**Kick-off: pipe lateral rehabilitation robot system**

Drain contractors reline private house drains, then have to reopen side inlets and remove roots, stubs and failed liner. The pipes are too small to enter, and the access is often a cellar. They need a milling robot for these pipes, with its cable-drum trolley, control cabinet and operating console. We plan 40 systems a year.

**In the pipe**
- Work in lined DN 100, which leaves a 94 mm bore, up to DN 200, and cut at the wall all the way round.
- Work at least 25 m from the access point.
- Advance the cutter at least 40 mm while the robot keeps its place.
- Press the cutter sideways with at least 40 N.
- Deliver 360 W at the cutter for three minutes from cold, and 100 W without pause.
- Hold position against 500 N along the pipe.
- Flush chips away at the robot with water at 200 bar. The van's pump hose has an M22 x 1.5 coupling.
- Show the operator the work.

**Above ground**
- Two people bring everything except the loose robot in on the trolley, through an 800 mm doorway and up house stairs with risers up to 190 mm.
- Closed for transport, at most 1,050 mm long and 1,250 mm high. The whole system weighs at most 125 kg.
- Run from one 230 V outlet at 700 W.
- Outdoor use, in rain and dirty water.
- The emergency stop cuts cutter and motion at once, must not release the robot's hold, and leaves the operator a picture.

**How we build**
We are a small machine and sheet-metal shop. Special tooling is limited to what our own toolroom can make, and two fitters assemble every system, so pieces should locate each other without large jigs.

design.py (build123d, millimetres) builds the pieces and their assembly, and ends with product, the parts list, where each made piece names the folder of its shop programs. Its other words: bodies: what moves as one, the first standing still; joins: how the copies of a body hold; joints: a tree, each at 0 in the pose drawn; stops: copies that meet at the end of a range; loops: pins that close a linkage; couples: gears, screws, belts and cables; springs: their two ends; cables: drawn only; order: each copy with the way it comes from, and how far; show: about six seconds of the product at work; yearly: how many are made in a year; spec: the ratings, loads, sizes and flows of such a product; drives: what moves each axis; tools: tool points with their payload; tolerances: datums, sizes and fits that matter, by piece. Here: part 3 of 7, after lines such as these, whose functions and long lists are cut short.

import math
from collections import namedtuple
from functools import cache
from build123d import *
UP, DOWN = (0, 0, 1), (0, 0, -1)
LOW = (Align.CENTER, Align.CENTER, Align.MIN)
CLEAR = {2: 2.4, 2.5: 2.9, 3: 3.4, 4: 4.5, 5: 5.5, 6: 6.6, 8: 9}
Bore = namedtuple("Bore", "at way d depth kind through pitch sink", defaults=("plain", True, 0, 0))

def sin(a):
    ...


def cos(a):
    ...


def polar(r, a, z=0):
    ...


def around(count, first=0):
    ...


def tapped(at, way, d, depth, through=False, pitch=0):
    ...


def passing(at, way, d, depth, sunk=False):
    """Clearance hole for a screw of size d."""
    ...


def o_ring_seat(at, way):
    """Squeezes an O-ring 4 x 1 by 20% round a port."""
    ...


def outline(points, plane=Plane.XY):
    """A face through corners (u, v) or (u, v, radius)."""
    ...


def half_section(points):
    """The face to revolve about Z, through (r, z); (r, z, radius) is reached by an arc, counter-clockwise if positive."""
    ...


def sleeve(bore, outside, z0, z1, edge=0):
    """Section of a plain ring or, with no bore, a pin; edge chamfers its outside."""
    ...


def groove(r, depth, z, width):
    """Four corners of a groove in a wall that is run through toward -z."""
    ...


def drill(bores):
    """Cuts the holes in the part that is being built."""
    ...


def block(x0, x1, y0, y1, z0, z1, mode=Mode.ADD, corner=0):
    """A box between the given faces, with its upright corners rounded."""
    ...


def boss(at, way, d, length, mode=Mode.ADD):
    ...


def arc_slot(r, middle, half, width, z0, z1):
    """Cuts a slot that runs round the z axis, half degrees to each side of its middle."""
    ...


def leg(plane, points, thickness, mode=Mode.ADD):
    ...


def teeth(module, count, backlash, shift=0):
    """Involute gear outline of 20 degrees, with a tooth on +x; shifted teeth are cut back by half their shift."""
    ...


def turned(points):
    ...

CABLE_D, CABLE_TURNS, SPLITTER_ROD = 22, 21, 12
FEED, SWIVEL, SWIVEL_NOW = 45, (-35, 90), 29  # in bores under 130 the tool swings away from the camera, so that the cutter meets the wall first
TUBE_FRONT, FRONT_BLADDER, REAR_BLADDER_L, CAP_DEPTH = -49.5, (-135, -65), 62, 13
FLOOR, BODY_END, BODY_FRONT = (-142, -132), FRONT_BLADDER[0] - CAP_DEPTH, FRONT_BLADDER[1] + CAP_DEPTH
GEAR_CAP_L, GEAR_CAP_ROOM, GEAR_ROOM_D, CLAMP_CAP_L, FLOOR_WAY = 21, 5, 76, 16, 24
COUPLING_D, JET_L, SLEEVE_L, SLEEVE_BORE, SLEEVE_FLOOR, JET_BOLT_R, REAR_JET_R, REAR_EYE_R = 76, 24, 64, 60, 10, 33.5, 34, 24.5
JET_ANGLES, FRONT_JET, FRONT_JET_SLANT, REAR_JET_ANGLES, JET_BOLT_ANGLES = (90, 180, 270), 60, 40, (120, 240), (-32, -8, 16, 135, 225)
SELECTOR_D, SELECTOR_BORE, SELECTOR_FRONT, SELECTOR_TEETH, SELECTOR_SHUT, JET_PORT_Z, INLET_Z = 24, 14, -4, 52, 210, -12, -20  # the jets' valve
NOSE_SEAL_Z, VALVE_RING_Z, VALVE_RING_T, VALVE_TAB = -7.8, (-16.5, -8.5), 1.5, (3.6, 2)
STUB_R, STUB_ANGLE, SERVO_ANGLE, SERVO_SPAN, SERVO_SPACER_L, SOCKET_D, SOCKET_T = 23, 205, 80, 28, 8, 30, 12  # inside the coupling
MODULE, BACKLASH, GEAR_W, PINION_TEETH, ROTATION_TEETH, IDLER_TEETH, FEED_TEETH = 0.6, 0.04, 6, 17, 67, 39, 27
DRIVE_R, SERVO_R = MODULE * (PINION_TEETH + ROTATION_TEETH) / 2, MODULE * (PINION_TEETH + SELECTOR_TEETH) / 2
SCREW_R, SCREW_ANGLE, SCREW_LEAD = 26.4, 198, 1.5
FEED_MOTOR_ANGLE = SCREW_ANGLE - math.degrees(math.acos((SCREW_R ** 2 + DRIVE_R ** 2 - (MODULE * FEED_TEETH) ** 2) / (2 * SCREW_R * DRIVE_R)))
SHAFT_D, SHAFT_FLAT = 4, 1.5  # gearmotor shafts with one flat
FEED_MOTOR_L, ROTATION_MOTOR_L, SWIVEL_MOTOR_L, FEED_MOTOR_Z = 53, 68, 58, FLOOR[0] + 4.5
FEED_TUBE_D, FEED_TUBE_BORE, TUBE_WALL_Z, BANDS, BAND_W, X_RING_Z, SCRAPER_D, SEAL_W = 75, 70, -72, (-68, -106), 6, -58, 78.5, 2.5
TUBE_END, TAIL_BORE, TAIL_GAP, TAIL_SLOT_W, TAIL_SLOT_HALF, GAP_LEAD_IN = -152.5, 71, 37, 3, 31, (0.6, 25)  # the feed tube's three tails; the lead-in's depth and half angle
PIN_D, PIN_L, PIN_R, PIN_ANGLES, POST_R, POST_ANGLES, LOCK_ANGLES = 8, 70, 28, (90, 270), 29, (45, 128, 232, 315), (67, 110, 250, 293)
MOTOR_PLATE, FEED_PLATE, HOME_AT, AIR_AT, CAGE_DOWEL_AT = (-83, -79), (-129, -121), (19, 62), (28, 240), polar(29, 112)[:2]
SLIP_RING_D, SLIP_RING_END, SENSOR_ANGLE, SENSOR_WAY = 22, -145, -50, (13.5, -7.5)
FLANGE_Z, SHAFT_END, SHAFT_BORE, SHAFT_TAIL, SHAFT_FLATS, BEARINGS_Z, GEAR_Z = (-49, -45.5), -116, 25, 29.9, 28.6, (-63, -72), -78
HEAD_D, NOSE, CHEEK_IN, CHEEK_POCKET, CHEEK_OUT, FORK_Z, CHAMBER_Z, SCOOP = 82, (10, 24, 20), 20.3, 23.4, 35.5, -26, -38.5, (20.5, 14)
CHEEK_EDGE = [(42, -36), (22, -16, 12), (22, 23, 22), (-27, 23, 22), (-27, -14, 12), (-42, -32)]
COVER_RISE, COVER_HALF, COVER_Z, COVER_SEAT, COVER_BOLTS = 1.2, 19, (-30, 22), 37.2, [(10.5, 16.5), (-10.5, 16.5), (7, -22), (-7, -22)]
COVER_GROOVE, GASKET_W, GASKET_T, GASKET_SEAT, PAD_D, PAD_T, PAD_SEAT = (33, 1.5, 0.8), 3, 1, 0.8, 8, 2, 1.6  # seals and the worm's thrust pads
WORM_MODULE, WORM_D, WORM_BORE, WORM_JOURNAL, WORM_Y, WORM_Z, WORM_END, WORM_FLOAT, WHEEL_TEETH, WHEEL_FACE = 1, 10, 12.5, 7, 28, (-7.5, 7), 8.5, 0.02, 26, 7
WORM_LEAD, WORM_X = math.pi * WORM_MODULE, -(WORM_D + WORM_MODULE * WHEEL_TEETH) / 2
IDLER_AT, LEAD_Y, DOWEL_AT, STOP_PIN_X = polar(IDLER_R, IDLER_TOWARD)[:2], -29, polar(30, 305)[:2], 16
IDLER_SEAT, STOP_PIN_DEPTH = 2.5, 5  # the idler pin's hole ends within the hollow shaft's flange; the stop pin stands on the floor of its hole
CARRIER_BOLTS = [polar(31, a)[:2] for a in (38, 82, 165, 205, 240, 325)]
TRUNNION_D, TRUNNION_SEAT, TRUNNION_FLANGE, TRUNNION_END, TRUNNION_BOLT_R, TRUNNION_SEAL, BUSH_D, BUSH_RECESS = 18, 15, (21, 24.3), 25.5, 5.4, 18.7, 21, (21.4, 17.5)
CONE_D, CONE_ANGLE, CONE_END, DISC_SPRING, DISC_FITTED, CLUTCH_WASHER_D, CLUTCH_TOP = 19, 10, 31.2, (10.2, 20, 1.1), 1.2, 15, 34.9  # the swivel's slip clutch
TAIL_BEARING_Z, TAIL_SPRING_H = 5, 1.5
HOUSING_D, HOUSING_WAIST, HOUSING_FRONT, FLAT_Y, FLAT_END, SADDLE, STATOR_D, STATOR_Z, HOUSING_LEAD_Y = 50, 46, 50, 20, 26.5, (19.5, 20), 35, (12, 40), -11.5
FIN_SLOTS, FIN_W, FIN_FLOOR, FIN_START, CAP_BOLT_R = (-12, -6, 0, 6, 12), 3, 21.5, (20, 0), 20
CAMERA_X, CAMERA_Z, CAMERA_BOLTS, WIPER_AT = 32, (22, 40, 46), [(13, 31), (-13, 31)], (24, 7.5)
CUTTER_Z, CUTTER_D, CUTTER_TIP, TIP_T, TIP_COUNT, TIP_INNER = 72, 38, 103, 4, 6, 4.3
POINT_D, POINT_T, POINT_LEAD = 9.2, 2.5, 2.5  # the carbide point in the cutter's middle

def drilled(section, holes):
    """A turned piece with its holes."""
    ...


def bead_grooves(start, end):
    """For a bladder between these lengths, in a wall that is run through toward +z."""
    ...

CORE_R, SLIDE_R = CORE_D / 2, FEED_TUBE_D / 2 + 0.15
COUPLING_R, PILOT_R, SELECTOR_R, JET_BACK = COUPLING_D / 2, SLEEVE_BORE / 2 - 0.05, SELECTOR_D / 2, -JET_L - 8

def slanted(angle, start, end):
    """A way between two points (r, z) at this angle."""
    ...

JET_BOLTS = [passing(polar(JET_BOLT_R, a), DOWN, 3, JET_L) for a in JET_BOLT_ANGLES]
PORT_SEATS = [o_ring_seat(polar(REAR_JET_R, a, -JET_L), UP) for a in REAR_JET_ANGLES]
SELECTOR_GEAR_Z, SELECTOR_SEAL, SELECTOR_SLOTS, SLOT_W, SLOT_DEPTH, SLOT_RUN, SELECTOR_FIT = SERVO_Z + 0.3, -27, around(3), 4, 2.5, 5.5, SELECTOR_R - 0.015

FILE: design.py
SELECTOR_GEAR_R, VALVE_RING_W = MODULE * (SELECTOR_TEETH / 2 + 1), VALVE_RING_Z[1] - VALVE_RING_Z[0]
SELECTOR = [(SELECTOR_BORE / 2 + 0.5, SELECTOR_GEAR_Z), (SELECTOR_GEAR_R, SELECTOR_GEAR_Z), (SELECTOR_GEAR_R, SELECTOR_GEAR_Z + GEAR_W), (SELECTOR_FIT, SELECTOR_GEAR_Z + GEAR_W),
            *groove(SELECTOR_FIT, -1.2, SELECTOR_SEAL, 2)[::-1], *groove(SELECTOR_FIT, -SLOT_DEPTH, INLET_Z - 2.5, 4.5)[::-1],
            *groove(SELECTOR_FIT, -SLOT_DEPTH, VALVE_RING_Z[0] - 0.15, VALVE_RING_W + 0.3)[::-1],
            (SELECTOR_FIT, SELECTOR_FRONT - 1.4), (SELECTOR_FIT - 0.6, SELECTOR_FRONT - 0.2), (SELECTOR_BORE / 2 + 0.5, SELECTOR_FRONT - 0.2), (SELECTOR_BORE / 2, SELECTOR_FRONT - 0.7),
            (SELECTOR_BORE / 2, SELECTOR_GEAR_Z + 0.5)]


def make_selector():
    """Turns the valve ring, and is hollow for the leads. The servo turns it while the gun is let go.

    Three slots lead from the inlet groove to the room under the ring, so that the water presses equally all round; one takes the ring's tab.
    """
    with BuildPart() as p:
        revolve(half_section(SELECTOR), Axis.Z)
        with BuildSketch(Plane.XY.offset(SELECTOR_GEAR_Z)):
            Circle(SELECTOR_GEAR_R + 1)
            add(teeth(MODULE, SELECTOR_TEETH, BACKLASH), mode=Mode.SUBTRACT)
        extrude(amount=GEAR_W, mode=Mode.SUBTRACT)
        for a in SELECTOR_SLOTS:
            with BuildSketch(Plane(polar(SELECTOR_FIT - SLOT_DEPTH, a, INLET_Z + SLOT_RUN / 2), x_dir=UP, z_dir=polar(1, a))):
                SlotCenterToCenter(SLOT_RUN, SLOT_W)
            extrude(amount=SLOT_W, mode=Mode.SUBTRACT)
    return p.part


VALVE_RING_R, TAB_RELIEF_W = SELECTOR_R + 0.1, 5  # it is sprung 0.1 into the bore
VALVE_RING = sleeve(2 * (VALVE_RING_R - VALVE_RING_T), 2 * VALVE_RING_R, VALVE_RING_Z[0] - VALVE_TAB[1], VALVE_RING_Z[1])
VALVE_MID_R = VALVE_RING_R - VALVE_RING_T / 2
TAB_RELIEF = (VALVE_MID_R, SELECTOR_SLOTS[2] - 180, 180 - math.degrees((VALVE_TAB[0] + TAB_RELIEF_W) / 2 / VALVE_MID_R))  # radius, middle and half angle
VALVE_WINDOW = Bore(polar(VALVE_RING_R, SELECTOR_SLOTS[1], JET_PORT_Z), polar(-1, SELECTOR_SLOTS[1]), SLOT_W, VALVE_RING_T + 0.3)
BLEED_D, BLEED_SPREAD = 0.4, 6  # to each side of the front jet's port while the selector is shut
VALVE_BLEEDS = [Bore(polar(VALVE_RING_R, a, JET_PORT_Z), polar(-1, a), BLEED_D, VALVE_RING_T) for a in (FRONT_JET - SELECTOR_SHUT + s * BLEED_SPREAD for s in (-1, 1))]


def make_valve_ring():
    """A split ring that the water presses onto each port that it covers, with 140 N at 200 bar, so that it shuts tight and takes up its wear.

    Its split and its window open both rear jets at 120 degrees, a side jet at 150 or 330, the bottom jet at 180 and the front jet at 300; at 210 all are shut.
    Two bleed holes then lie on the front jet's port, so that no pressure stays in the hose when the gun is let go.
    """
    with BuildPart() as p:
        revolve(half_section(VALVE_RING), Axis.Z)
        arc_slot(*TAB_RELIEF, TAB_RELIEF_W, VALVE_RING[0][1], VALVE_RING_Z[0])
        block(0, SELECTOR_D, -SLOT_W / 2, SLOT_W / 2, *VALVE_RING_Z, Mode.SUBTRACT)
        drill([VALVE_WINDOW, *VALVE_BLEEDS])
    return p.part


SERVO_HOLES = [passing((0, s * SERVO_SPAN / 2, -2), UP, 3, 2) for s in (-1, 1)]


def make_selector_servo():
    """About its shaft; its flange keeps the selector in."""
    with BuildPart() as p:
        block(-6, 6, -10.5, 10.5, -24, 0, corner=1)
        block(-3.5, 3.5, -SERVO_SPAN / 2 - 3.5, SERVO_SPAN / 2 + 3.5, -2, 0, corner=2)
        block(-10, 0, -6, 6, -2, 0, corner=2)
        drill(SERVO_HOLES + [Bore((0, 0, 0), DOWN, SHAFT_D + 0.04, 8, "flat", False)])
    return p.part


SLEEVE_END = -JET_L - SLEEVE_L
SOCKET_Z = SLEEVE_END + SLEEVE_FLOOR
COUPLING_SLEEVE = [(SOCKET_D / 2 + 0.1, SLEEVE_END), (COUPLING_R - 5, SLEEVE_END), (COUPLING_R, SLEEVE_END + 5), (COUPLING_R, -JET_L), (SLEEVE_BORE / 2 + 0.5, -JET_L),
                   (SLEEVE_BORE / 2, -JET_L - 1.2), (SLEEVE_BORE / 2, SOCKET_Z), (SOCKET_D / 2 + 0.1, SOCKET_Z)]
REAR_JETS = [tapped(polar(REAR_JET_R, a, SLEEVE_END + 5), UP, 5, 6.5) for a in REAR_JET_ANGLES]  # fed through the sleeve's wall
REAR_EYE = tapped(polar(REAR_EYE_R, 0, SLEEVE_END), UP, 10, SLEEVE_FLOOR, True, 1)
SLEEVE_FRONT_HOLES = [tapped((*b.at[:2], -JET_L), DOWN, 3, 8) for b in JET_BOLTS] + [Bore(b.at, DOWN, 3.3, 31, through=False) for b in PORT_SEATS]
SLEEVE_REAR_HOLES = [REAR_EYE, *[q for b in REAR_JETS for q in (Bore((*b.at[:2], SLEEVE_END), UP, 10, 5, "flat", False), b, Bore(b.at, UP, 3.3, 29, through=False))]]


def make_coupling_sleeve():
    return drilled(COUPLING_SLEEVE, SLEEVE_FRONT_HOLES + SLEEVE_REAR_HOLES)


STUB_D, STUB_BORE, STUB_END, STUB_TIP, STUB_COLLAR, STUB_FLATS = 7.96, 4, SOCKET_Z + 2.5, JET_BACK + 7, JET_BACK - 8, (10, JET_BACK - 2)
STUB_SEALS = (STUB_END + 2, STUB_END + 5.5)
WATER_STUB = [(STUB_BORE / 2, STUB_END), (STUB_D / 2 - 0.5, STUB_END), (STUB_D / 2, STUB_END + 0.8), *[q for z in STUB_SEALS for q in groove(STUB_D / 2, -0.78, z, 1.3)[::-1]],
              (STUB_D / 2, STUB_COLLAR), (6, STUB_COLLAR), (6, JET_BACK), (3.3, JET_BACK), (3.3, JET_BACK + 1.5), (4, JET_BACK + 1.5), (4, STUB_TIP - 0.6), (3.4, STUB_TIP),
              (STUB_BORE / 2, STUB_TIP)]


def make_water_stub():
    """Screwed M8 x 1 into the jet body; the cable's socket is pushed onto its two O-rings before the sleeve goes on."""
    with BuildPart() as p:
        revolve(half_section(WATER_STUB), Axis.Z)
        for s in (-1, 1):
            block(*sorted((s * STUB_FLATS[0] / 2, s * 7)), -7, 7, STUB_COLLAR, STUB_FLATS[1], Mode.SUBTRACT)
    return p.part


SOCKET_END = SLEEVE_END - 16


def make_cable_socket():
    """Its neck is M30 x 1.5; an arm brings the water out to the stub."""
    r, top = SOCKET_D / 2, SOCKET_Z + SOCKET_T
    with BuildPart() as p:
        with BuildSketch(Plane.XY.offset(SOCKET_Z)):
            Circle(19)
            with Locations((STUB_R / 2, 0)):
                SlotCenterToCenter(STUB_R, 12)
        extrude(amount=SOCKET_T)
        revolve(half_section([(12, SOCKET_END), (r, SOCKET_END), (r, SOCKET_Z), (0, SOCKET_Z), (0, SOCKET_END + 14), (12, SOCKET_END + 14)]), Axis.Z)
        revolve(half_section(sleeve(31.3, 35.3, SOCKET_Z, SOCKET_Z + 1.15)), Axis.Z, mode=Mode.SUBTRACT)
        drill([Bore((STUB_R, 0, top), DOWN, 8, SOCKET_T - 2, "flat", False, sink=9)])
    return p.part


def make_cable_plug():
    """Moulded on the combination cable, with its bend guard and the anchor of the pull rope."""
    z = SOCKET_END
    return turned([(0, z + 13.5), (0, z - 10), (CABLE_D / 2, z - 10), (CABLE_D / 2, z - 40), (15, z - 38), (16.5, z - 6.5), (12, z - 6.5), (12, z - 3), (14, z - 3), (14, z), (11.95, z),
                   (11.95, z + 13.5)])


def make_union_nut():
    z = SOCKET_END
    with BuildPart() as p:
        revolve(half_section([(12.1, z - 6), (17, z - 6), (18, z - 5), (18, z + 10), (SOCKET_D / 2, z + 10), (SOCKET_D / 2, z - 3), (12.1, z - 3)]), Axis.Z)
        for a in around(12):
            boss(polar(19, a, z - 6), UP, 4, 16, Mode.SUBTRACT)
    return p.part


# ================================================================ robot: feed and rotation
FRONT_BODY = [(FLOOR_WAY / 2, FLOOR[0]), (GEAR_ROOM_D / 2, FLOOR[0]), (GEAR_ROOM_D / 2, BODY_END), (CORE_R - 0.7, BODY_END), (CORE_R, BODY_END + 0.7), *bead_grooves(*FRONT_BLADDER),
              (CORE_R, BODY_FRONT - 0.7), (CORE_R - 0.7, BODY_FRONT), (SCRAPER_D / 2, BODY_FRONT), (SCRAPER_D / 2, BODY_FRONT - SEAL_W), (SLIDE_R, BODY_FRONT - SEAL_W),
              *groove(SLIDE_R, 1.5, X_RING_Z, SEAL_W), *[q for z in BANDS for q in groove(SLIDE_R, 0.85, z, BAND_W)], (SLIDE_R, FLOOR[1]), (FLOOR_WAY / 2, FLOOR[1])]
SCREW_AT, FEED_MOTOR_AT, ROTATION_MOTOR_AT = polar(SCREW_R, SCREW_ANGLE)[:2], polar(DRIVE_R, FEED_MOTOR_ANGLE)[:2], (DRIVE_R, 0)
FEED_MOTOR_TURN, FEED_LEAD_TURN = FEED_MOTOR_ANGLE - 180, 45


def by_feed_motor(r, angle, z):
    return (FEED_MOTOR_AT[0] + r * cos(angle), FEED_MOTOR_AT[1] + r * sin(angle), z)


FEED_MOTOR_BOLTS, FEED_LEAD = [by_feed_motor(s * 6, FEED_MOTOR_TURN, FLOOR[0]) for s in (-1, 1)], by_feed_motor(11, FEED_LEAD_TURN, 0)[:2]
BODY_AIR, HOME_SWITCH = tapped(polar(*AIR_AT, FLOOR[0]), UP, 3, 4), tapped(polar(*HOME_AT, FLOOR[0]), UP, 5, 10, True)
FEED_MOTOR_SEAT = Bore((*FEED_MOTOR_AT, FLOOR[1]), DOWN, 16.5, FLOOR[1] - FEED_MOTOR_Z, "flat", False)

FRONT_BODY_HOLES = ([Bore((*SCREW_AT, FLOOR[0]), UP, 12.99, 10, "reamed"), Bore((*FEED_MOTOR_AT, FLOOR[0]), UP, 6.1, 10), Bore((*FEED_LEAD, FLOOR[0]), UP, 3.5, 10), HOME_SWITCH,
                     BODY_AIR, Bore(BODY_AIR.at, UP, 2, 6, through=False)]
                    + [Bore(polar(PIN_R, a, FLOOR[0]), UP, PIN_D - 0.02, 10, "reamed") for a in PIN_ANGLES]
                    + [b for q in FEED_MOTOR_BOLTS for b in (passing(q, UP, 2, 10), Bore(q, UP, 4.2, 2.1, "flat", False))])
FRONT_BODY_AIRWAY = slanted(AIR_AT[1], (CORE_R + 0.5, FLOOR[1] - 0.9), (AIR_AT[0], FLOOR[0] + 5))._replace(d=2)
FLOOR_SLOT = [(0, -10.25), (DRIVE_R + 10.25, -10.25, 10.2), (DRIVE_R + 10.25, 10.25, 10.2), (0, 10.25)]


GAP_ANGLES, TAIL_ANGLES, TAIL_SLOT_R = around(3), around(3, 60), SLIDE_R - TAIL_SLOT_W / 2


def make_front_body():
    """Slip ring and rotation motor reach through the keyhole in its floor, with their leads between them, and the feed tube's tails through three slots."""
    with BuildPart() as p:
        revolve(half_section(FRONT_BODY), Axis.Z)
        leg(Plane.XY.offset(FLOOR[0]), FLOOR_SLOT, FLOOR[1] - FLOOR[0], Mode.SUBTRACT)
        for a in TAIL_ANGLES:
            arc_slot(TAIL_SLOT_R, a, TAIL_SLOT_HALF, TAIL_SLOT_W, *FLOOR)
        drill(FRONT_BODY_HOLES + [FEED_MOTOR_SEAT, FRONT_BODY_AIRWAY])
    return p.part


TUBE_R = FEED_TUBE_D / 2


def make_scraper():
    """Its lip points out of the body and wipes the grit off the feed tube."""
    return turned([(TUBE_R + 0.2, -SEAL_W), (SCRAPER_D / 2, -SEAL_W), (SCRAPER_D / 2, 0), (TUBE_R + 0.8, 0), (TUBE_R + 0.35, 2), (TUBE_R - 0.12, 2), (TUBE_R + 0.2, -0.5)])


def make_x_ring(bore, cord):
    lobe = [(1, 0.6), (0.9, 0.9), (0.6, 1), (0, 0.7)]
    corners = [(u * cos(a) - v * sin(a), u * sin(a) + v * cos(a)) for a in around(4) for u, v in lobe]
    return turned([((bore + cord + u * cord) / 2, v * cord / 2) for u, v in corners])


FEED_TUBE = [(TAIL_BORE / 2 + 0.3, TUBE_END), (TUBE_R - 0.7, TUBE_END), (TUBE_R, TUBE_END + 1.5), (TUBE_R, TUBE_FRONT - 0.5), (TUBE_R - 0.5, TUBE_FRONT), (24, TUBE_FRONT),
             (23.49, TUBE_FRONT - 0.8), (23.49, BEARINGS_Z[0]), (19.8, BEARINGS_Z[0]),
             (19.8, BEARINGS_Z[1] + 7), (20.99, BEARINGS_Z[1] + 7), (20.99, TUBE_WALL_Z + 0.4), (21.4, TUBE_WALL_Z), (FEED_TUBE_BORE / 2, TUBE_WALL_Z),
             (FEED_TUBE_BORE / 2, FLOOR[0] + 2), (TAIL_BORE / 2, FLOOR[0] + 0.5), (TAIL_BORE / 2, TUBE_END + 0.5)]  # seats for a 6807 and a 6806 bearing
LOCK_Z = sum(FEED_PLATE) / 2
FEED_TUBE_HOLES = [passing(polar(TUBE_R - 0.2, a, LOCK_Z), polar(-1, a), 3, 2.5, True) for a in LOCK_ANGLES]
TUBE_WALL_HOLES = [Bore((*q, TUBE_WALL_Z), UP, 5.99, 6, "reamed", False) for q in (ROTATION_MOTOR_AT, CAGE_DOWEL_AT)]  # for the pinion's bush and the motor plate's dowel


TAIL_NOTCH = [(50, -TAIL_GAP / 2), (18.5, -TAIL_GAP / 2, 10.5), (18.5, TAIL_GAP / 2, 10.5), (50, TAIL_GAP / 2)]
LEAD_IN_R, LEAD_IN_W = TUBE_R + 0.3, GAP_LEAD_IN[0] + 0.3
LEAD_IN_Z = FLOOR[1] + LEAD_IN_W / math.tan(math.radians(30))


def make_feed_tube():
    """Its three tails stay in the rear guide band at full feed, 38 behind the front one.

    50 N across the cutter then put 330 and 280 N on the bands; with the seals that is 115 N of drag, and 140 N at the swivel's peak.
    """
    with BuildPart() as p:
        revolve(half_section(FEED_TUBE), Axis.Z)
        vee = half_section([(LEAD_IN_R - LEAD_IN_W, FLOOR[1]), (LEAD_IN_R + LEAD_IN_W, FLOOR[1]), (LEAD_IN_R, LEAD_IN_Z)])
        for a in GAP_ANGLES:
            leg(Plane.XY.offset(TUBE_END).rotated((0, 0, a)), TAIL_NOTCH, FLOOR[1] - TUBE_END, Mode.SUBTRACT)
            revolve(Rot(0, 0, a - GAP_LEAD_IN[1]) * vee, Axis.Z, 2 * GAP_LEAD_IN[1], mode=Mode.SUBTRACT)  # leads seals and bands over the end of the wall
            with Locations(*[polar(LEAD_IN_R, a + s * GAP_LEAD_IN[1], FLOOR[1]) for s in (-1, 1)]):
                Cone(LEAD_IN_W, 0, LEAD_IN_Z - FLOOR[1], align=LOW, mode=Mode.SUBTRACT)
        drill(FEED_TUBE_HOLES + TUBE_WALL_HOLES)
    return p.part


PLATE_D = FEED_TUBE_BORE - 0.06
MOTOR_BOLTS = [Bore((DRIVE_R, s * 7.5, MOTOR_PLATE[1]), DOWN, 4.2, 2.1, "flat", False) for s in (-1, 1)]
CIRCLIP_D, CIRCLIP_LUG, CIRCLIP_ROOM = 35.6, 5, (40, MOTOR_PLATE[1] - 1.3)  # DIN 471 30 x 1.5, whose lugs sweep 39.1
MOTOR_PLATE_SECTION = [*sleeve(37, PLATE_D, *MOTOR_PLATE, 0.4)[:-1], (CIRCLIP_ROOM[0] / 2, MOTOR_PLATE[1]), (CIRCLIP_ROOM[0] / 2, CIRCLIP_ROOM[1]), (37 / 2, CIRCLIP_ROOM[1])]
FEED_PLATE_SECTION = sleeve(SLIP_RING_D, PLATE_D, *FEED_PLATE, 0.4)
MOTOR_PLATE_HOLES = ([Bore((*ROTATION_MOTOR_AT, MOTOR_PLATE[0]), UP, 10, 1.6, "flat", False), Bore((*CAGE_DOWEL_AT, MOTOR_PLATE[0]), UP, 6.02, 4, "reamed")]
                     + [Bore((*q, MOTOR_PLATE[0]), UP, d, 4) for q, d in ((ROTATION_MOTOR_AT, 5), (SCREW_AT, 11), *[(polar(PIN_R, a)[:2], PIN_D + 1) for a in PIN_ANGLES])]
                     + [passing((*b.at[:2], MOTOR_PLATE[0]), UP, 2, 4) for b in MOTOR_BOLTS] + [passing(polar(POST_R, a, MOTOR_PLATE[0]), UP, 3, 4) for a in POST_ANGLES])


def make_motor_plate():
    return drilled(MOTOR_PLATE_SECTION, MOTOR_PLATE_HOLES + MOTOR_BOLTS)


FEED_PLATE_HOLES = ([tapped((*SCREW_AT, FEED_PLATE[0]), UP, 12, 8, True, 1), Bore((*SENSOR_WAY, FEED_PLATE[0]), UP, 3, 8), Bore(polar(*HOME_AT, FEED_PLATE[0]), UP, 4.1, 2, "flat", False)]
                    + [Bore((*FEED_MOTOR_AT, FEED_PLATE[0]), UP, 17, 8), Bore((*FEED_LEAD, FEED_PLATE[0]), UP, 7.5, 8)]  # one keyhole, which passes over the feed motor and its leads
                    + [Bore(polar(PIN_R, a, FEED_PLATE[0]), UP, PIN_D + 2, 8, "reamed") for a in PIN_ANGLES] + [passing(polar(POST_R, a, FEED_PLATE[0]), UP, 3, 8) for a in POST_ANGLES])
MOTOR_SLOT = [(44, -10), (DRIVE_R - 10, -10, 9.9), (DRIVE_R - 10, 10, 9.9), (44, 10)]
FEED_PLATE_LOCKS = [tapped(polar(PLATE_D / 2, a, LOCK_Z), polar(-1, a), 3, 6.5) for a in LOCK_ANGLES]


def make_feed_plate():
    with BuildPart() as p:
        revolve(half_section(FEED_PLATE_SECTION), Axis.Z)
        leg(Plane.XY.offset(FEED_PLATE[0]), MOTOR_SLOT, 8, Mode.SUBTRACT)
        drill(FEED_PLATE_HOLES + FEED_PLATE_LOCKS)
    return p.part


def make_plain_bush(bore, outside, length):
    r = bore / 2 + 0.015
    return turned([(r + 0.4, 0), (outside / 2, 0), (outside / 2, length - 0.3), (outside / 2 - 0.3, length), (r, length), (r, 0.6)])


def flatted(d, z0, z1):
    """Cuts the drive flat on a shaft end."""
    block(SHAFT_FLAT, d, -d, d, z0, z1, Mode.SUBTRACT)


SCREW_TAIL, SCREW_COLLAR = FLOOR[0] - 10.5, FEED_PLATE[1] + FEED


def make_lead_screw():
    """Its collar ends the stroke."""
    with BuildPart() as p:
        revolve(half_section([(0, SCREW_TAIL), (1.5, SCREW_TAIL), (2, SCREW_TAIL + 0.6), (2, FLOOR[1] + 1), (3.2, FLOOR[1] + 1), (4, FLOOR[1] + 2), (4, SCREW_COLLAR), (5, SCREW_COLLAR),
                              (5, SCREW_COLLAR + 2.5), (0, SCREW_COLLAR + 2.5)]), Axis.Z)
        flatted(SHAFT_D, SCREW_TAIL, FLOOR[0] - 1)
    return p.part


def make_lead_nut():
    return turned([(4.02, FEED_PLATE[0] - 1.5), (7, FEED_PLATE[0] - 1.5), (7, FEED_PLATE[0]), (6, FEED_PLATE[0]), (6, FEED_PLATE[1]), (4.02, FEED_PLATE[1])])


def make_gearmotor(d, length, pilot, bolt_r):
    """The case lies below z = 0."""
    with BuildPart() as p:
        revolve(half_section([(0, -length), (d / 2 - 1, -length), (d / 2, 1 - length), (d / 2, 0), (pilot / 2, 0), (pilot / 2, 1.5), (SHAFT_D / 2 + 0.02, 1.5),
                              (SHAFT_D / 2 + 0.02, -8), (0, -8)]), Axis.Z)
        drill([Bore((s * bolt_r, 0, 0), DOWN, 2, 5, "flat", False) for s in (-1, 1)])
    return p.part


def make_motor_shaft(length):
    with BuildPart() as p:
        revolve(half_section(sleeve(0, SHAFT_D, -7.98, length)), Axis.Z)
        flatted(SHAFT_D, length - GEAR_W, length)
    return p.part


def gear_blank(count, bore, hub=0):
    """A gear's turned blank; a hub stands 0.5 proud of its top."""
    r = MODULE * (count / 2 + 1)
    top = [(r, GEAR_W - 0.5), (hub / 2, GEAR_W - 0.5), (hub / 2, GEAR_W)] if hub else [(r, GEAR_W)]
    return [(bore / 2, 0), (r, 0), *top, (bore / 2, GEAR_W)]


def keyed_bore(d, flats):
    """Corners of a bore with flats at these x."""
    first = math.degrees(math.acos(2 * max(flats) / d))
    span = 360 / len(flats) - 2 * first
    return [polar(d / 2, start + first + span * k / 36)[:2] for start in around(len(flats)) for k in range(37)]


def spur_gear(count, bore, flats=(), hub=0):
    with BuildPart() as p:
        extrude(teeth(MODULE, count, BACKLASH), GEAR_W - (0.5 if hub else 0), dir=UP)
        if hub:
            boss((0, 0, 0), UP, hub, GEAR_W)
        with BuildSketch():
            Circle(bore / 2)
            for x in flats:
                with Locations((x + math.copysign(bore, x), 0)):
                    Rectangle(2 * bore, 2 * bore, mode=Mode.SUBTRACT)
        extrude(amount=GEAR_W, mode=Mode.SUBTRACT)
    return p.part


IDLER_BORE = 4.03
D_BORE, GEAR_BORE = (SHAFT_D + 0.06, [SHAFT_FLAT + 0.04]), (SHAFT_TAIL + 0.06, [-SHAFT_FLATS / 2 - 0.025, SHAFT_FLATS / 2 + 0.025])
FEED_GEAR_HUB, ROTATION_GEAR_HUB = 6.4, 33.5  # each bears on its bearing's inner ring


def make_pinion():
    return spur_gear(PINION_TEETH, *D_BORE)


def make_feed_gear():
    return spur_gear(FEED_TEETH, *D_BORE, FEED_GEAR_HUB)


def make_rotation_gear():
    return spur_gear(ROTATION_TEETH, *GEAR_BORE, ROTATION_GEAR_HUB)


ROTATION_PINION_W, PINION_FLOOR, PINION_BUSH = 5.2, 1, (SHAFT_D, 6, 5)  # the rotation pinion ends clear of the circlip
D_POCKET = [(D_BORE[1][0], D_BORE[0] / 2, 0.8), (-D_BORE[0] / 2, D_BORE[0] / 2, 2), (-D_BORE[0] / 2, -D_BORE[0] / 2, 2), (D_BORE[1][0], -D_BORE[0] / 2, 0.8)]


def pinion_stub(width):
    r = SHAFT_D / 2 - 0.005
    return [(r, width), (r, width + 5.1), (r - 0.4, width + 5.5), (0, width + 5.5)]


def stub_pinion(width):
    """Sits on a gearmotor's flat; its stub runs in a bush and takes half the tooth force off the gearhead."""
    with BuildPart() as p:
        extrude(teeth(MODULE, PINION_TEETH, BACKLASH), width, dir=UP)
        revolve(half_section([(0, width), *pinion_stub(width)]), Axis.Z)
        leg(Plane.XY, D_POCKET, width - PINION_FLOOR, Mode.SUBTRACT)
    return p.part


def make_rotation_pinion():
    return stub_pinion(ROTATION_PINION_W)


def make_swivel_pinion():
    """Its bush is in the carrier; 53 N are left to the gearhead at the swivel's rated torque, and 74 N at its peak."""
    return stub_pinion(GEAR_W)


def make_idler():
    return spur_gear(IDLER_TEETH, IDLER_BORE)


FLATS_END, PILOT_WAY = BEARINGS_Z[1] + 0.3, 6.1  # the swivel motor's pilot has play, so that its pinion lines up with the bush
HOLLOW_SHAFT = [(SHAFT_BORE / 2 + 0.4, SHAFT_END), (14.5, SHAFT_END), (SHAFT_TAIL / 2, SHAFT_END + 0.5), *groove(SHAFT_TAIL / 2, -0.65, GEAR_Z - 1.6, 1.6)[::-1],
                (SHAFT_TAIL / 2, FLATS_END), (15, FLATS_END + 0.5), (15, BEARINGS_Z[0] - 1), (17.1, BEARINGS_Z[0] - 1), (17.5, BEARINGS_Z[0] - 0.5),
                (17.5, BEARINGS_Z[0] + 7), (18.7, BEARINGS_Z[0] + 7), (19, BEARINGS_Z[0] + 7.6), (19, FLANGE_Z[0]), (HEAD_D / 2 - 0.5, FLANGE_Z[0]),
                (HEAD_D / 2, FLANGE_Z[0] + 0.5), (HEAD_D / 2, FLANGE_Z[1]), (PILOT_WAY / 2, FLANGE_Z[1]), (PILOT_WAY / 2, FLANGE_Z[0]),
                (SHAFT_BORE / 2, FLANGE_Z[0]), (SHAFT_BORE / 2, SHAFT_END + 0.4)]
FLANGE_BOLTS = [passing((*q, FLANGE_Z[0]), UP, 3, 3.5, True) for q in CARRIER_BOLTS]
SWIVEL_MOTOR_BOLTS = [(s * 6, 0, FLANGE_Z[1]) for s in (-1, 1)]
HOLLOW_SHAFT_HOLES = ([b for q in SWIVEL_MOTOR_BOLTS for b in (passing(q, DOWN, 2, 3.5), Bore(q, DOWN, 4.2, 2.1, "flat", False))]
                      + [Bore(polar(10.3, a, FLANGE_Z[1]), DOWN, 4.2, 3.5) for a in (255, 285)]
                      + [Bore((*IDLER_AT, FLANGE_Z[1]), DOWN, 4, IDLER_SEAT, "reamed", False), Bore((*DOWEL_AT, FLANGE_Z[1]), DOWN, 3, 3.5, "reamed"),
                         Bore((WORM_X, WORM_Y, FLANGE_Z[1]), DOWN, PAD_D, PAD_SEAT, "flat", False)])


def make_hollow_shaft():
    with BuildPart() as p:
        revolve(half_section(HOLLOW_SHAFT), Axis.Z)
        for s in (-1, 1):
            block(*sorted((s * SHAFT_FLATS / 2, s * 16)), -10, 10, SHAFT_END, FLATS_END, Mode.SUBTRACT)
        drill(FLANGE_BOLTS + HOLLOW_SHAFT_HOLES)
    return p.part


def keyed_plug(play, mode):
    """The slip ring's plug, whose flat turns its rotor."""
    extrude(outline(keyed_bore(14 + 2 * play, [5.5 + play])[::3], Plane.XY.offset(SHAFT_END)), 5, dir=UP, mode=mode)


def make_head_socket():
    """All leads of the head end here, so that the drive cage is plugged on and pulled off."""
    with BuildPart() as p:
        revolve(half_section(sleeve(0, SHAFT_BORE - 0.04, SHAFT_END, SHAFT_END + 6)), Axis.Z)
        keyed_plug(0.03, Mode.SUBTRACT)
    return p.part


def make_slip_ring_rotor():
    with BuildPart() as p:
        boss((0, 0, SHAFT_END), DOWN, 10, 12)
        keyed_plug(0, Mode.ADD)
    return p.part


def make_slip_ring_stator():
    r, top = SLIP_RING_D / 2 - 0.02, FEED_PLATE[1] + 1.5
    return turned([(0, SLIP_RING_END), (r, SLIP_RING_END), (r, FEED_PLATE[1]), (12, FEED_PLATE[1]), (12, top), (5.03, top), (5.03, SHAFT_END - 12.1), (0, SHAFT_END - 12.1)])


def make_angle_sensor(r, height):
    """Stands on z = 0 at this radius, beside its ring magnet."""
    with BuildPart() as p:
        block(r, r + 2.8, -2.5, 2.5, 0, height, corner=0.5)
    return p.part


# ================================================================ robot: swivel and spindle
def nose_section(rise=0):
    start, end, r = NOSE
    return [(0, FLANGE_Z[1]), (HEAD_D / 2 + rise, FLANGE_Z[1]), (HEAD_D / 2 + rise, start), (HEAD_D / 2 + rise - r + math.sqrt(r * r - (end - start) ** 2), end, r), (0, end)]


CARRIER_REAR_HOLES = ([tapped((*q, FLANGE_Z[1]), UP, 3, 7.5) for q in CARRIER_BOLTS]
                      + [Bore((*DOWEL_AT, FLANGE_Z[1]), UP, 3, 6, "reamed", False), Bore((*IDLER_AT, CHAMBER_Z), UP, 4, 7, "reamed", False),
                      Bore((0, 0, CHAMBER_Z), UP, 5.99, 6, "reamed", False),
                      Bore((0, LEAD_Y, CHAMBER_Z), UP, 7, -CHAMBER_Z - 12, through=False), Bore((WORM_X, WORM_Y, WORM_END), UP, PAD_D, PAD_SEAT, "flat", False),
                      Bore((WORM_X, WORM_Y, CHAMBER_Z), UP, WORM_BORE, WORM_END - CHAMBER_Z, "flat", False)])
WORM_ADJUSTER = tapped((WORM_X, WORM_Y, NOSE[1]), DOWN, 5, NOSE[1] - WORM_END - PAD_SEAT, True)  # its screw takes up the worm's end float
STOP_PIN_SEAT = Bore((STOP_PIN_X, 0, FORK_Z), DOWN, 4.99, STOP_PIN_DEPTH, "reamed flat", False)  # the housing meets the pin at 90 degrees
COVER_TAPS = [tapped((x, s * CHEEK_OUT, z), (0, -s, 0), 2.5, 5) for s in (1, -1) for x, z in COVER_BOLTS]
WHEEL_POCKET, LEAD_SLOT, SCOOP_R, GEAR_POCKETS = 30.4, 11, 4.5, [(0, 0, 17), (*IDLER_AT, 26), (WORM_X, WORM_Y, WORM_BORE)]


def chamber(margin=0):
    """The room for gears and leads in the carrier's back."""
    with BuildSketch() as s:
        for x, y, d in GEAR_POCKETS:
            with Locations((x, y)):
                Circle(d / 2 + margin)
        with Locations((0, LEAD_Y / 2)):
            SlotCenterToCenter(-LEAD_Y, LEAD_SLOT + 2 * margin, rotation=90)
    return s.sketch


def make_carrier_gasket():
    """Seals the gear chamber against the hollow shaft's flange."""
    with BuildPart() as p:
        extrude(chamber(GASKET_W - 0.2), GASKET_T)
        boss((0, 0, 0), UP, HEAD_D - 0.2, GASKET_T, Mode.INTERSECT)
        extrude(chamber(), GASKET_T, mode=Mode.SUBTRACT)
    return p.part


def make_swivel_carrier():
    r = HEAD_D / 2 + 2
    with BuildPart() as p:
        revolve(half_section(nose_section()), Axis.Z)
        leg(Plane.XZ.offset(-r), [(r, FLANGE_Z[0]), *CHEEK_EDGE, (-r, FLANGE_Z[0])], 2 * r, Mode.INTERSECT)
        block(-r, r, -CHEEK_IN, CHEEK_IN, FORK_Z, r, Mode.SUBTRACT)
        block(SCOOP[0], r + 5, -SCOOP[1], SCOOP[1], FLANGE_Z[0], FORK_Z, Mode.SUBTRACT, SCOOP_R)  # the camera lies here when the tool points at the wall
        for s in (-1, 1):
            block(-r, r, *sorted((s * CHEEK_OUT, s * r)), COVER_Z[0] - 0.2, r, Mode.SUBTRACT)
            boss((0, s * CHEEK_POCKET, 0), (0, s, 0), WHEEL_POCKET, r, Mode.SUBTRACT)
        boss((0, -r, 0), (0, 1, 0), BUSH_D, 2 * r, Mode.SUBTRACT)
        for margin, depth in ((0, CHAMBER_Z - FLANGE_Z[1]), (GASKET_W, GASKET_SEAT)):
            extrude(Pos(0, 0, FLANGE_Z[1]) * chamber(margin), depth, mode=Mode.SUBTRACT)
        drill(CARRIER_REAR_HOLES + COVER_TAPS + [WORM_ADJUSTER, STOP_PIN_SEAT])
    return p.part


COVER_HEAD, COVER_CORNER = 5.3, 15.5  # the counterbore leaves an M2.5 cap head twice the play that its hole leaves the shank
COVER_PLUG = tapped((0, HEAD_D / 2 + COVER_RISE, 0), (0, -1, 0), 3, HEAD_D / 2 + COVER_RISE - CHEEK_OUT, True)
COVER_HOLES = [passing((x, COVER_SEAT, z), (0, -1, 0), 2.5, COVER_SEAT - CHEEK_OUT) for x, z in COVER_BOLTS] + [COVER_PLUG]
COVER_EDGE = [(-COVER_HALF, COVER_Z[0], 3), (COVER_HALF, COVER_Z[0], 3), (COVER_HALF, COVER_Z[1], COVER_CORNER), (-COVER_HALF, COVER_Z[1], COVER_CORNER)]


def make_cheek_cover():
    with BuildPart() as p:
        revolve(half_section(nose_section(COVER_RISE)), Axis.Z)
        leg(Plane.XZ.offset(-CHEEK_OUT - 10), COVER_EDGE, 10, Mode.INTERSECT)
        for x, z in COVER_BOLTS:
            boss((x, COVER_SEAT, z), (0, 1, 0), COVER_HEAD, 10, Mode.SUBTRACT)
        with BuildSketch(Plane.XZ.offset(-CHEEK_OUT)):
            Circle((COVER_GROOVE[0] + COVER_GROOVE[1]) / 2)
            Circle((COVER_GROOVE[0] - COVER_GROOVE[1]) / 2, mode=Mode.SUBTRACT)
        extrude(amount=-COVER_GROOVE[2], mode=Mode.SUBTRACT)
        drill(COVER_HOLES)
    return p.part


WORM_TIP, WORM_ROOT, WORM_START, WORM_STUB = WORM_D / 2 + WORM_MODULE, WORM_D / 2 - 1.25 * WORM_MODULE, FLANGE_Z[1] - PAD_SEAT + PAD_T, CHAMBER_Z - 0.5
WORM_GAP = WORM_LEAD / 2 + 0.02 - 2.5 * WORM_MODULE * math.tan(math.radians(20))  # width of the groove's floor
JOURNAL_R, WORM_FRONT = WORM_JOURNAL / 2 - 0.005, WORM_END - 0.5
WORM = [(0, WORM_START), (1.7, WORM_START), (SHAFT_D / 2, WORM_START + 0.3), (SHAFT_D / 2, WORM_STUB), (JOURNAL_R - 0.4, WORM_STUB), (JOURNAL_R, WORM_STUB + 0.4), (JOURNAL_R, WORM_Z[0]),
        (WORM_TIP, WORM_Z[0]), (WORM_TIP, WORM_Z[1]), (3, WORM_Z[1]), (3, WORM_FRONT), (0, WORM_FRONT)]


@cache
def make_worm():
    """Single start, right-handed."""
    top = WORM_GAP / 2 + (WORM_TIP + 0.2 - WORM_ROOT) * math.tan(math.radians(20))
    section = Wire.make_polygon([(WORM_ROOT, 0, -WORM_GAP / 2), (WORM_TIP + 0.2, 0, -top), (WORM_TIP + 0.2, 0, top), (WORM_ROOT, 0, WORM_GAP / 2)])
    turn = Solid.sweep(Face(section), Edge.make_helix(WORM_LEAD, WORM_LEAD, WORM_D / 2), is_frenet=True)
    with BuildPart() as p:
        revolve(half_section(WORM), Axis.Z)
        flatted(SHAFT_D, WORM_START, WORM_STUB)
        for k in range(-4, 4):
            add(Pos(0, 0, k * WORM_LEAD) * turn, mode=Mode.SUBTRACT, clean=False)
    return p.part


WORM_BUSH, THRUST_PAD = sleeve(WORM_JOURNAL + 0.03, WORM_BORE + 0.04, CHAMBER_Z, WORM_Z[0] - 4.5, 0.4), sleeve(0, PAD_D - 0.05, 0, PAD_T)


def make_worm_bush():
    return turned(WORM_BUSH)


def make_thrust_pad():
    return turned(THRUST_PAD)


TRUNNION_R, BUSH_BORE, BUSH_START, BUSH_END = TRUNNION_D / 2 - 0.01, TRUNNION_D + 0.03, BUSH_RECESS[1] + 0.3, TRUNNION_FLANGE[1] - 0.05
SWIVEL_BUSH = [(BUSH_BORE / 2, BUSH_START), (BUSH_D / 2 - 0.3, BUSH_START), (BUSH_D / 2 + 0.02, BUSH_START + 0.5), (BUSH_D / 2 + 0.02, CHEEK_POCKET), (12, CHEEK_POCKET), (12, BUSH_END),
               (BUSH_BORE / 2 + 0.4, BUSH_END), (BUSH_BORE / 2, BUSH_END - 0.8)]


def make_swivel_bush():
    """Pressed into a cheek once the housing stands between them; its flange takes the side thrust."""
    return turned(SWIVEL_BUSH)


TRUNNION_SKIN = [(TRUNNION_R - 1.4, TRUNNION_SEAT), (TRUNNION_R, TRUNNION_SEAT + 1.4), *groove(TRUNNION_R, -1.15, TRUNNION_SEAL, 2)[::-1], (TRUNNION_R, TRUNNION_FLANGE[1]),
                 (TRUNNION_FLANGE[0] / 2, TRUNNION_FLANGE[1]), (TRUNNION_FLANGE[0] / 2, TRUNNION_END)]
TRUNNION = [(3, TRUNNION_SEAT), *TRUNNION_SKIN, (3.4, TRUNNION_END), (3, TRUNNION_END - 0.4)]
TRUNNION_BOLTS = [passing((0, s * TRUNNION_BOLT_R, TRUNNION_END), DOWN, 2.5, TRUNNION_END - TRUNNION_SEAT) for s in (-1, 1)]


def make_trunnion():
    """One O-ring lies in the chamfer and seals the seat in the housing; the other turns in the bush, on its wet side. It carries the leads."""
    return drilled(TRUNNION, TRUNNION_BOLTS)


def cone_at(z):
    return (CONE_D / 2 - (z - TRUNNION_END) * math.tan(math.radians(CONE_ANGLE)), z)


CLUTCH_TRUNNION = [(CLEAR[5] / 2, TRUNNION_SEAT), *TRUNNION_SKIN, cone_at(TRUNNION_END), cone_at(CONE_END), (CLEAR[5] / 2, CONE_END)]
TRUNNION_DOWELS = [Bore((s * TRUNNION_BOLT_R, 0, CONE_END), DOWN, 3, CONE_END - TRUNNION_SEAT, "reamed") for s in (-1, 1)]


def make_clutch_trunnion():
    """Sealed like the other one. A disc spring presses the worm wheel onto its greased cone with 1.5 kN.

    The wheel slips at 10 N m (8.5 to 13.5 as the friction varies), above the drive's 7 and under the teeth's 19: the feed cannot overload it, and a pull on the cable folds the tool in.
    """
    return drilled(CLUTCH_TRUNNION, TRUNNION_DOWELS)


WHEEL_TOP, WHEEL_BACKLASH = WORM_Y + WHEEL_FACE / 2, 0.04
SPRING_TOP = WHEEL_TOP + DISC_FITTED
CLUTCH_WASHER = [(0, CONE_END), (DISC_SPRING[0] / 2 - 0.1, CONE_END), (DISC_SPRING[0] / 2 - 0.1, SPRING_TOP), (CLUTCH_WASHER_D / 2, SPRING_TOP), (CLUTCH_WASHER_D / 2, CLUTCH_TOP), (0, CLUTCH_TOP)]
CLUTCH_BOLT = passing((0, 0, CLUTCH_TOP), DOWN, 5, CLUTCH_TOP - CONE_END, True)


def make_clutch_washer():
    """Screwed hard onto the trunnion; the length of its neck sets the spring, and is lapped to the slip torque."""
    return drilled(CLUTCH_WASHER, [CLUTCH_BOLT])


def make_disc_spring():
    """Drawn as fitted, 0.35 under its free height."""
    bore, outside, t = DISC_SPRING
    return turned([(outside / 2, WHEEL_TOP), (outside / 2, WHEEL_TOP + t), (bore / 2, SPRING_TOP), (bore / 2, SPRING_TOP - t)])


@cache
def make_worm_wheel():
    """Throated: toward both faces the teeth rise round the worm. Their roots bear 46 MPa at 7 N m and 89 when the clutch slips at its highest, of the 128 that DIN 3996 allows."""
    twist, recess = math.degrees(WHEEL_FACE / 2 / (WORM_D / 2) / WHEEL_TEETH), (TRUNNION_FLANGE[0] / 2 + 0.15, TRUNNION_END + 0.4)
    rims = [Pos(0, 0, WORM_Y + s * WHEEL_FACE / 2) * Rot(0, 0, s * twist) * teeth(WORM_MODULE, WHEEL_TEETH, WHEEL_BACKLASH, abs(s)) for s in (-1, 0, 1)]
    with BuildPart() as p:
        loft(rims)
        revolve(half_section([(0, CHEEK_POCKET), (recess[0], CHEEK_POCKET), recess, cone_at(recess[1]), cone_at(WHEEL_TOP + 1), (0, WHEEL_TOP + 1)]), Axis.Z, mode=Mode.SUBTRACT)
    return p.part


TAIL_FLOOR = TAIL_BEARING_Z - TAIL_SPRING_H  # the 625 floats in a sliding seat, on a wave washer that takes up 0.4 either way
MOTOR_HOUSING = [(0, -17), (17, -17), (HOUSING_WAIST / 2, -10), (HOUSING_WAIST / 2, 24), (HOUSING_D / 2, 28), (HOUSING_D / 2, HOUSING_FRONT - 3), (23, HOUSING_FRONT),
                 (STATOR_D / 2 + 0.4, HOUSING_FRONT), (STATOR_D / 2, HOUSING_FRONT - 0.4),
                 (STATOR_D / 2, STATOR_Z[0]), (16, STATOR_Z[0]), (16, STATOR_Z[0] - 1.5), (8.01, STATOR_Z[0] - 1.5), (8.01, TAIL_FLOOR), (0, TAIL_FLOOR)]  # inside
CAP_TAPS = [tapped(polar(CAP_BOLT_R, a, HOUSING_FRONT), DOWN, 2.5, 6) for a in around(4, 45)]
CAMERA_TAPS = [tapped((SADDLE[0], y, z), (-1, 0, 0), 2.5, 4.2) for y, z in CAMERA_BOLTS]
CAMERA_LEAD_SEAT = o_ring_seat((SADDLE[0], 0, 31), (-1, 0, 0))
HOUSING_HOLES = (CAP_TAPS + CAMERA_TAPS + [tapped((x * TRUNNION_BOLT_R, -TRUNNION_SEAT, 0), (0, 1, 0), 2.5, 6.5) for x in (-1, 1)] + [tapped((0, TRUNNION_SEAT, 0), (0, -1, 0), 5, 11.5)]
                 + [Bore((0, TRUNNION_SEAT, s * TRUNNION_BOLT_R), (0, -1, 0), 3, 5, "reamed", False) for s in (-1, 1)]
                 + [Bore((0, HOUSING_LEAD_Y, STATOR_Z[0] - 1.5), DOWN, 5, 12, through=False), Bore((0, -TRUNNION_SEAT, 0), (0, 1, 0), 6, 4, through=False), CAMERA_LEAD_SEAT,
                    Bore(CAMERA_LEAD_SEAT.at, CAMERA_LEAD_SEAT.way, 3, 2.5)])


def fin_floor(offset):
    return round(math.sqrt(FIN_FLOOR ** 2 - offset ** 2), 1)


def make_motor_housing():
    """Cooled by its fins alone, 0.4 W/K in still air. The converter folds the current back when the thermistor finds the stator's back at 65 C, which guards the camera too:

    from cold the spindle gives its 360 W for three minutes, and 100 W without pause.
    """
    with BuildPart() as p:
        revolve(half_section(MOTOR_HOUSING), Axis.Z)
        block(SADDLE[0], 30, -30, 30, SADDLE[1], 60, Mode.SUBTRACT)
        for s in (-1, 1):
            block(-30, 30, *sorted((s * FLAT_Y, s * 30)), -30, FLAT_END, Mode.SUBTRACT)
            for d, y in (BUSH_RECESS, (TRUNNION_D, TRUNNION_SEAT)):
                boss((0, s * y, 0), (0, s, 0), d, 10, Mode.SUBTRACT)
        for way, start in (((0, 1, 0), FIN_START[0]), ((0, -1, 0), FIN_START[0]), ((-1, 0, 0), FIN_START[1])):  # cooling fins
            for offset in FIN_SLOTS:
                floor = Plane(Vector(way) * fin_floor(offset), x_dir=UP, z_dir=way)
                leg(floor, [(start, offset - FIN_W / 2, 1.49), (60, offset - FIN_W / 2), (60, offset + FIN_W / 2), (start, offset + FIN_W / 2, 1.49)], 10, Mode.SUBTRACT)
        drill(HOUSING_HOLES)
    return p.part


BEARING_CAP = [(9.5, 40.5), (STATOR_D / 2 - 0.5, 40.5), (STATOR_D / 2 - 0.02, 41), *groove(STATOR_D / 2 - 0.02, -1.15, 45, 2)[::-1], (STATOR_D / 2 - 0.02, HOUSING_FRONT),
               (23, HOUSING_FRONT), (23, 53.4), (22.4, 54),
               (12.5, 54), (12.5, 61), (11.3, 61), (11, 60.5), *groove(11, 0.5, 56, 1.1), (11, 42), (9.5, 42)]
BEARING_CAP_HOLES = [passing((*b.at[:2], 54), DOWN, 2.5, 4) for b in CAP_TAPS]


def make_bearing_cap():
    return drilled(BEARING_CAP, BEARING_CAP_HOLES)


SPINDLE = [*[(r, TAIL_BEARING_Z + z) for r, z in ((0, 0), (2.2, 0), (2.5, 0.3), (2.5, 5), (3.6, 5), (4, 5.4))], (4, 56), (6, 56), (6, 64), (8, 64), (8, CUTTER_Z), (3.1, CUTTER_Z), (3.1, CUTTER_Z + 2.5),
           (4, CUTTER_Z + 2.5), (4, CUTTER_Z + 13), (3.1, CUTTER_Z + 14), (0, CUTTER_Z + 14)]
SPANNER_FLATS = (14, 66)


def make_spindle():
    """Its nose is M8, right-handed, so that cutting tightens the cutter."""
    with BuildPart() as p:
        revolve(half_section(SPINDLE), Axis.Z)
        for s in (-1, 1):
            block(*sorted((s * SPANNER_FLATS[0] / 2, s * 9)), -9, 9, SPANNER_FLATS[1], CUTTER_Z, Mode.SUBTRACT)
    return p.part


SLINGER = [(12.8, 55), (14.5, 55), (14.5, 62), (12.5, 64), (6.3, 64), (5.985, 63.5), (5.985, 61.5), (12.8, 61.5)]


def make_slinger():
    return turned(SLINGER)


CUTTER_BODY = [(0, CUTTER_Z), (7.5, CUTTER_Z), (8, CUTTER_Z + 0.5), (8, 81), (16, 85), (16, 95), (11, CUTTER_TIP - 3), (0, CUTTER_TIP - 3)]
CUTTER_HOLES = [tapped((0, 0, CUTTER_Z), UP, 8, CUTTER_TIP - 3 - CUTTER_Z, True)]

TIP_SEAT, CUTTER_FLATS_END = (8, 87), 78
TIP_SLOT = [(20, TIP_T / 2 + 0.05), (TIP_SEAT[0] - 2, TIP_T / 2 + 0.05, 2), (TIP_SEAT[0] - 2, -TIP_T / 2 - 0.05, 2), (20, -TIP_T / 2 - 0.05)]


def make_cutter_body():
    with BuildPart() as p:
        revolve(half_section(CUTTER_BODY), Axis.Z)
        for a in around(TIP_COUNT):
            leg(Plane.XY.offset(TIP_SEAT[1]).rotated((0, 0, a)), TIP_SLOT, 20, Mode.SUBTRACT)
        for s in (-1, 1):
            block(*sorted((s * SPANNER_FLATS[0] / 2, s * 9)), -9, 9, CUTTER_Z, CUTTER_FLATS_END, Mode.SUBTRACT)
        drill(CUTTER_HOLES)
    return p.part


def make_carbide_tip():
    """The leading face stands 1 proud of the trailing one, for clearance behind the edge."""
    r, z = TIP_SEAT
    edge = lambda back: [(r, z), (CUTTER_D / 2 - back, z), (CUTTER_D / 2 - back, CUTTER_TIP - 6 - back / 2), (CUTTER_D / 2 - 6 - back / 2, CUTTER_TIP - back),
                         (TIP_INNER, CUTTER_TIP - back), (TIP_INNER, CUTTER_TIP - 3), (r, CUTTER_TIP - 3)]
    with BuildPart() as p:
        loft([outline(edge(0), Plane.XZ.offset(-TIP_T / 2)), outline(edge(1), Plane.XZ.offset(TIP_T / 2))], ruled=True)
    return p.part


def make_centre_bit():
    """Jams the cutter on the spindle's end, and cuts the middle that the tips leave, so that the tool plunges; a slotted key turns it by its blade."""
    z, r = CUTTER_TIP, POINT_D / 2
    flank = lambda s, back: [(s * 4, z - 3), (s * 4, z + 0.2), (s * (r - back / 2), z + 0.4), (s * (r - back / 2), z + 1.2 - back)]
    edge = lambda back: [*flank(1, back), (0, z + POINT_LEAD), *flank(-1, 0.5 - back)[::-1]]
    with BuildPart() as p:
        revolve(half_section(sleeve(0, 8, SPINDLE[-1][1], z - 2, 0.6)), Axis.Z)
        loft([outline(edge(0), Plane.XZ.offset(-POINT_T / 2)), outline(edge(0.5), Plane.XZ.offset(POINT_T / 2))], ruled=True)
    return p.part


def make_stator():
    with BuildPart() as p:
        revolve(half_section(sleeve(21, STATOR_D - 0.04, *STATOR_Z)), Axis.Z)
        block(14.5, 18, -1.6, 1.6, STATOR_Z[0], 34, Mode.SUBTRACT)  # the camera's lead lies here
    return p.part


def make_rotor():
    return turned([(4.02, 14), (10, 14), (10, 37), (6, 37), (6, 42), (4.02, 42)])


def make_camera_body():
    """Its lead is plugged in under the foot, inside the O-ring, so that two screws free it."""
    x, (z0, z1, _) = SADDLE[0], CAMERA_Z
    with BuildPart() as p:
        boss((CAMERA_X, 0, z0), UP, 20, z1 - z0)
        block(x, x + 2.5, -16, 16, z0, z1)
        block(x, CAMERA_X, -8, 8, z0, z1)
        drill([passing((x + 2.5, y, z), (-1, 0, 0), 2.5, 2.5) for y, z in CAMERA_BOLTS])
    return p.part


LED_ANGLES = range(-105, 106, 30)
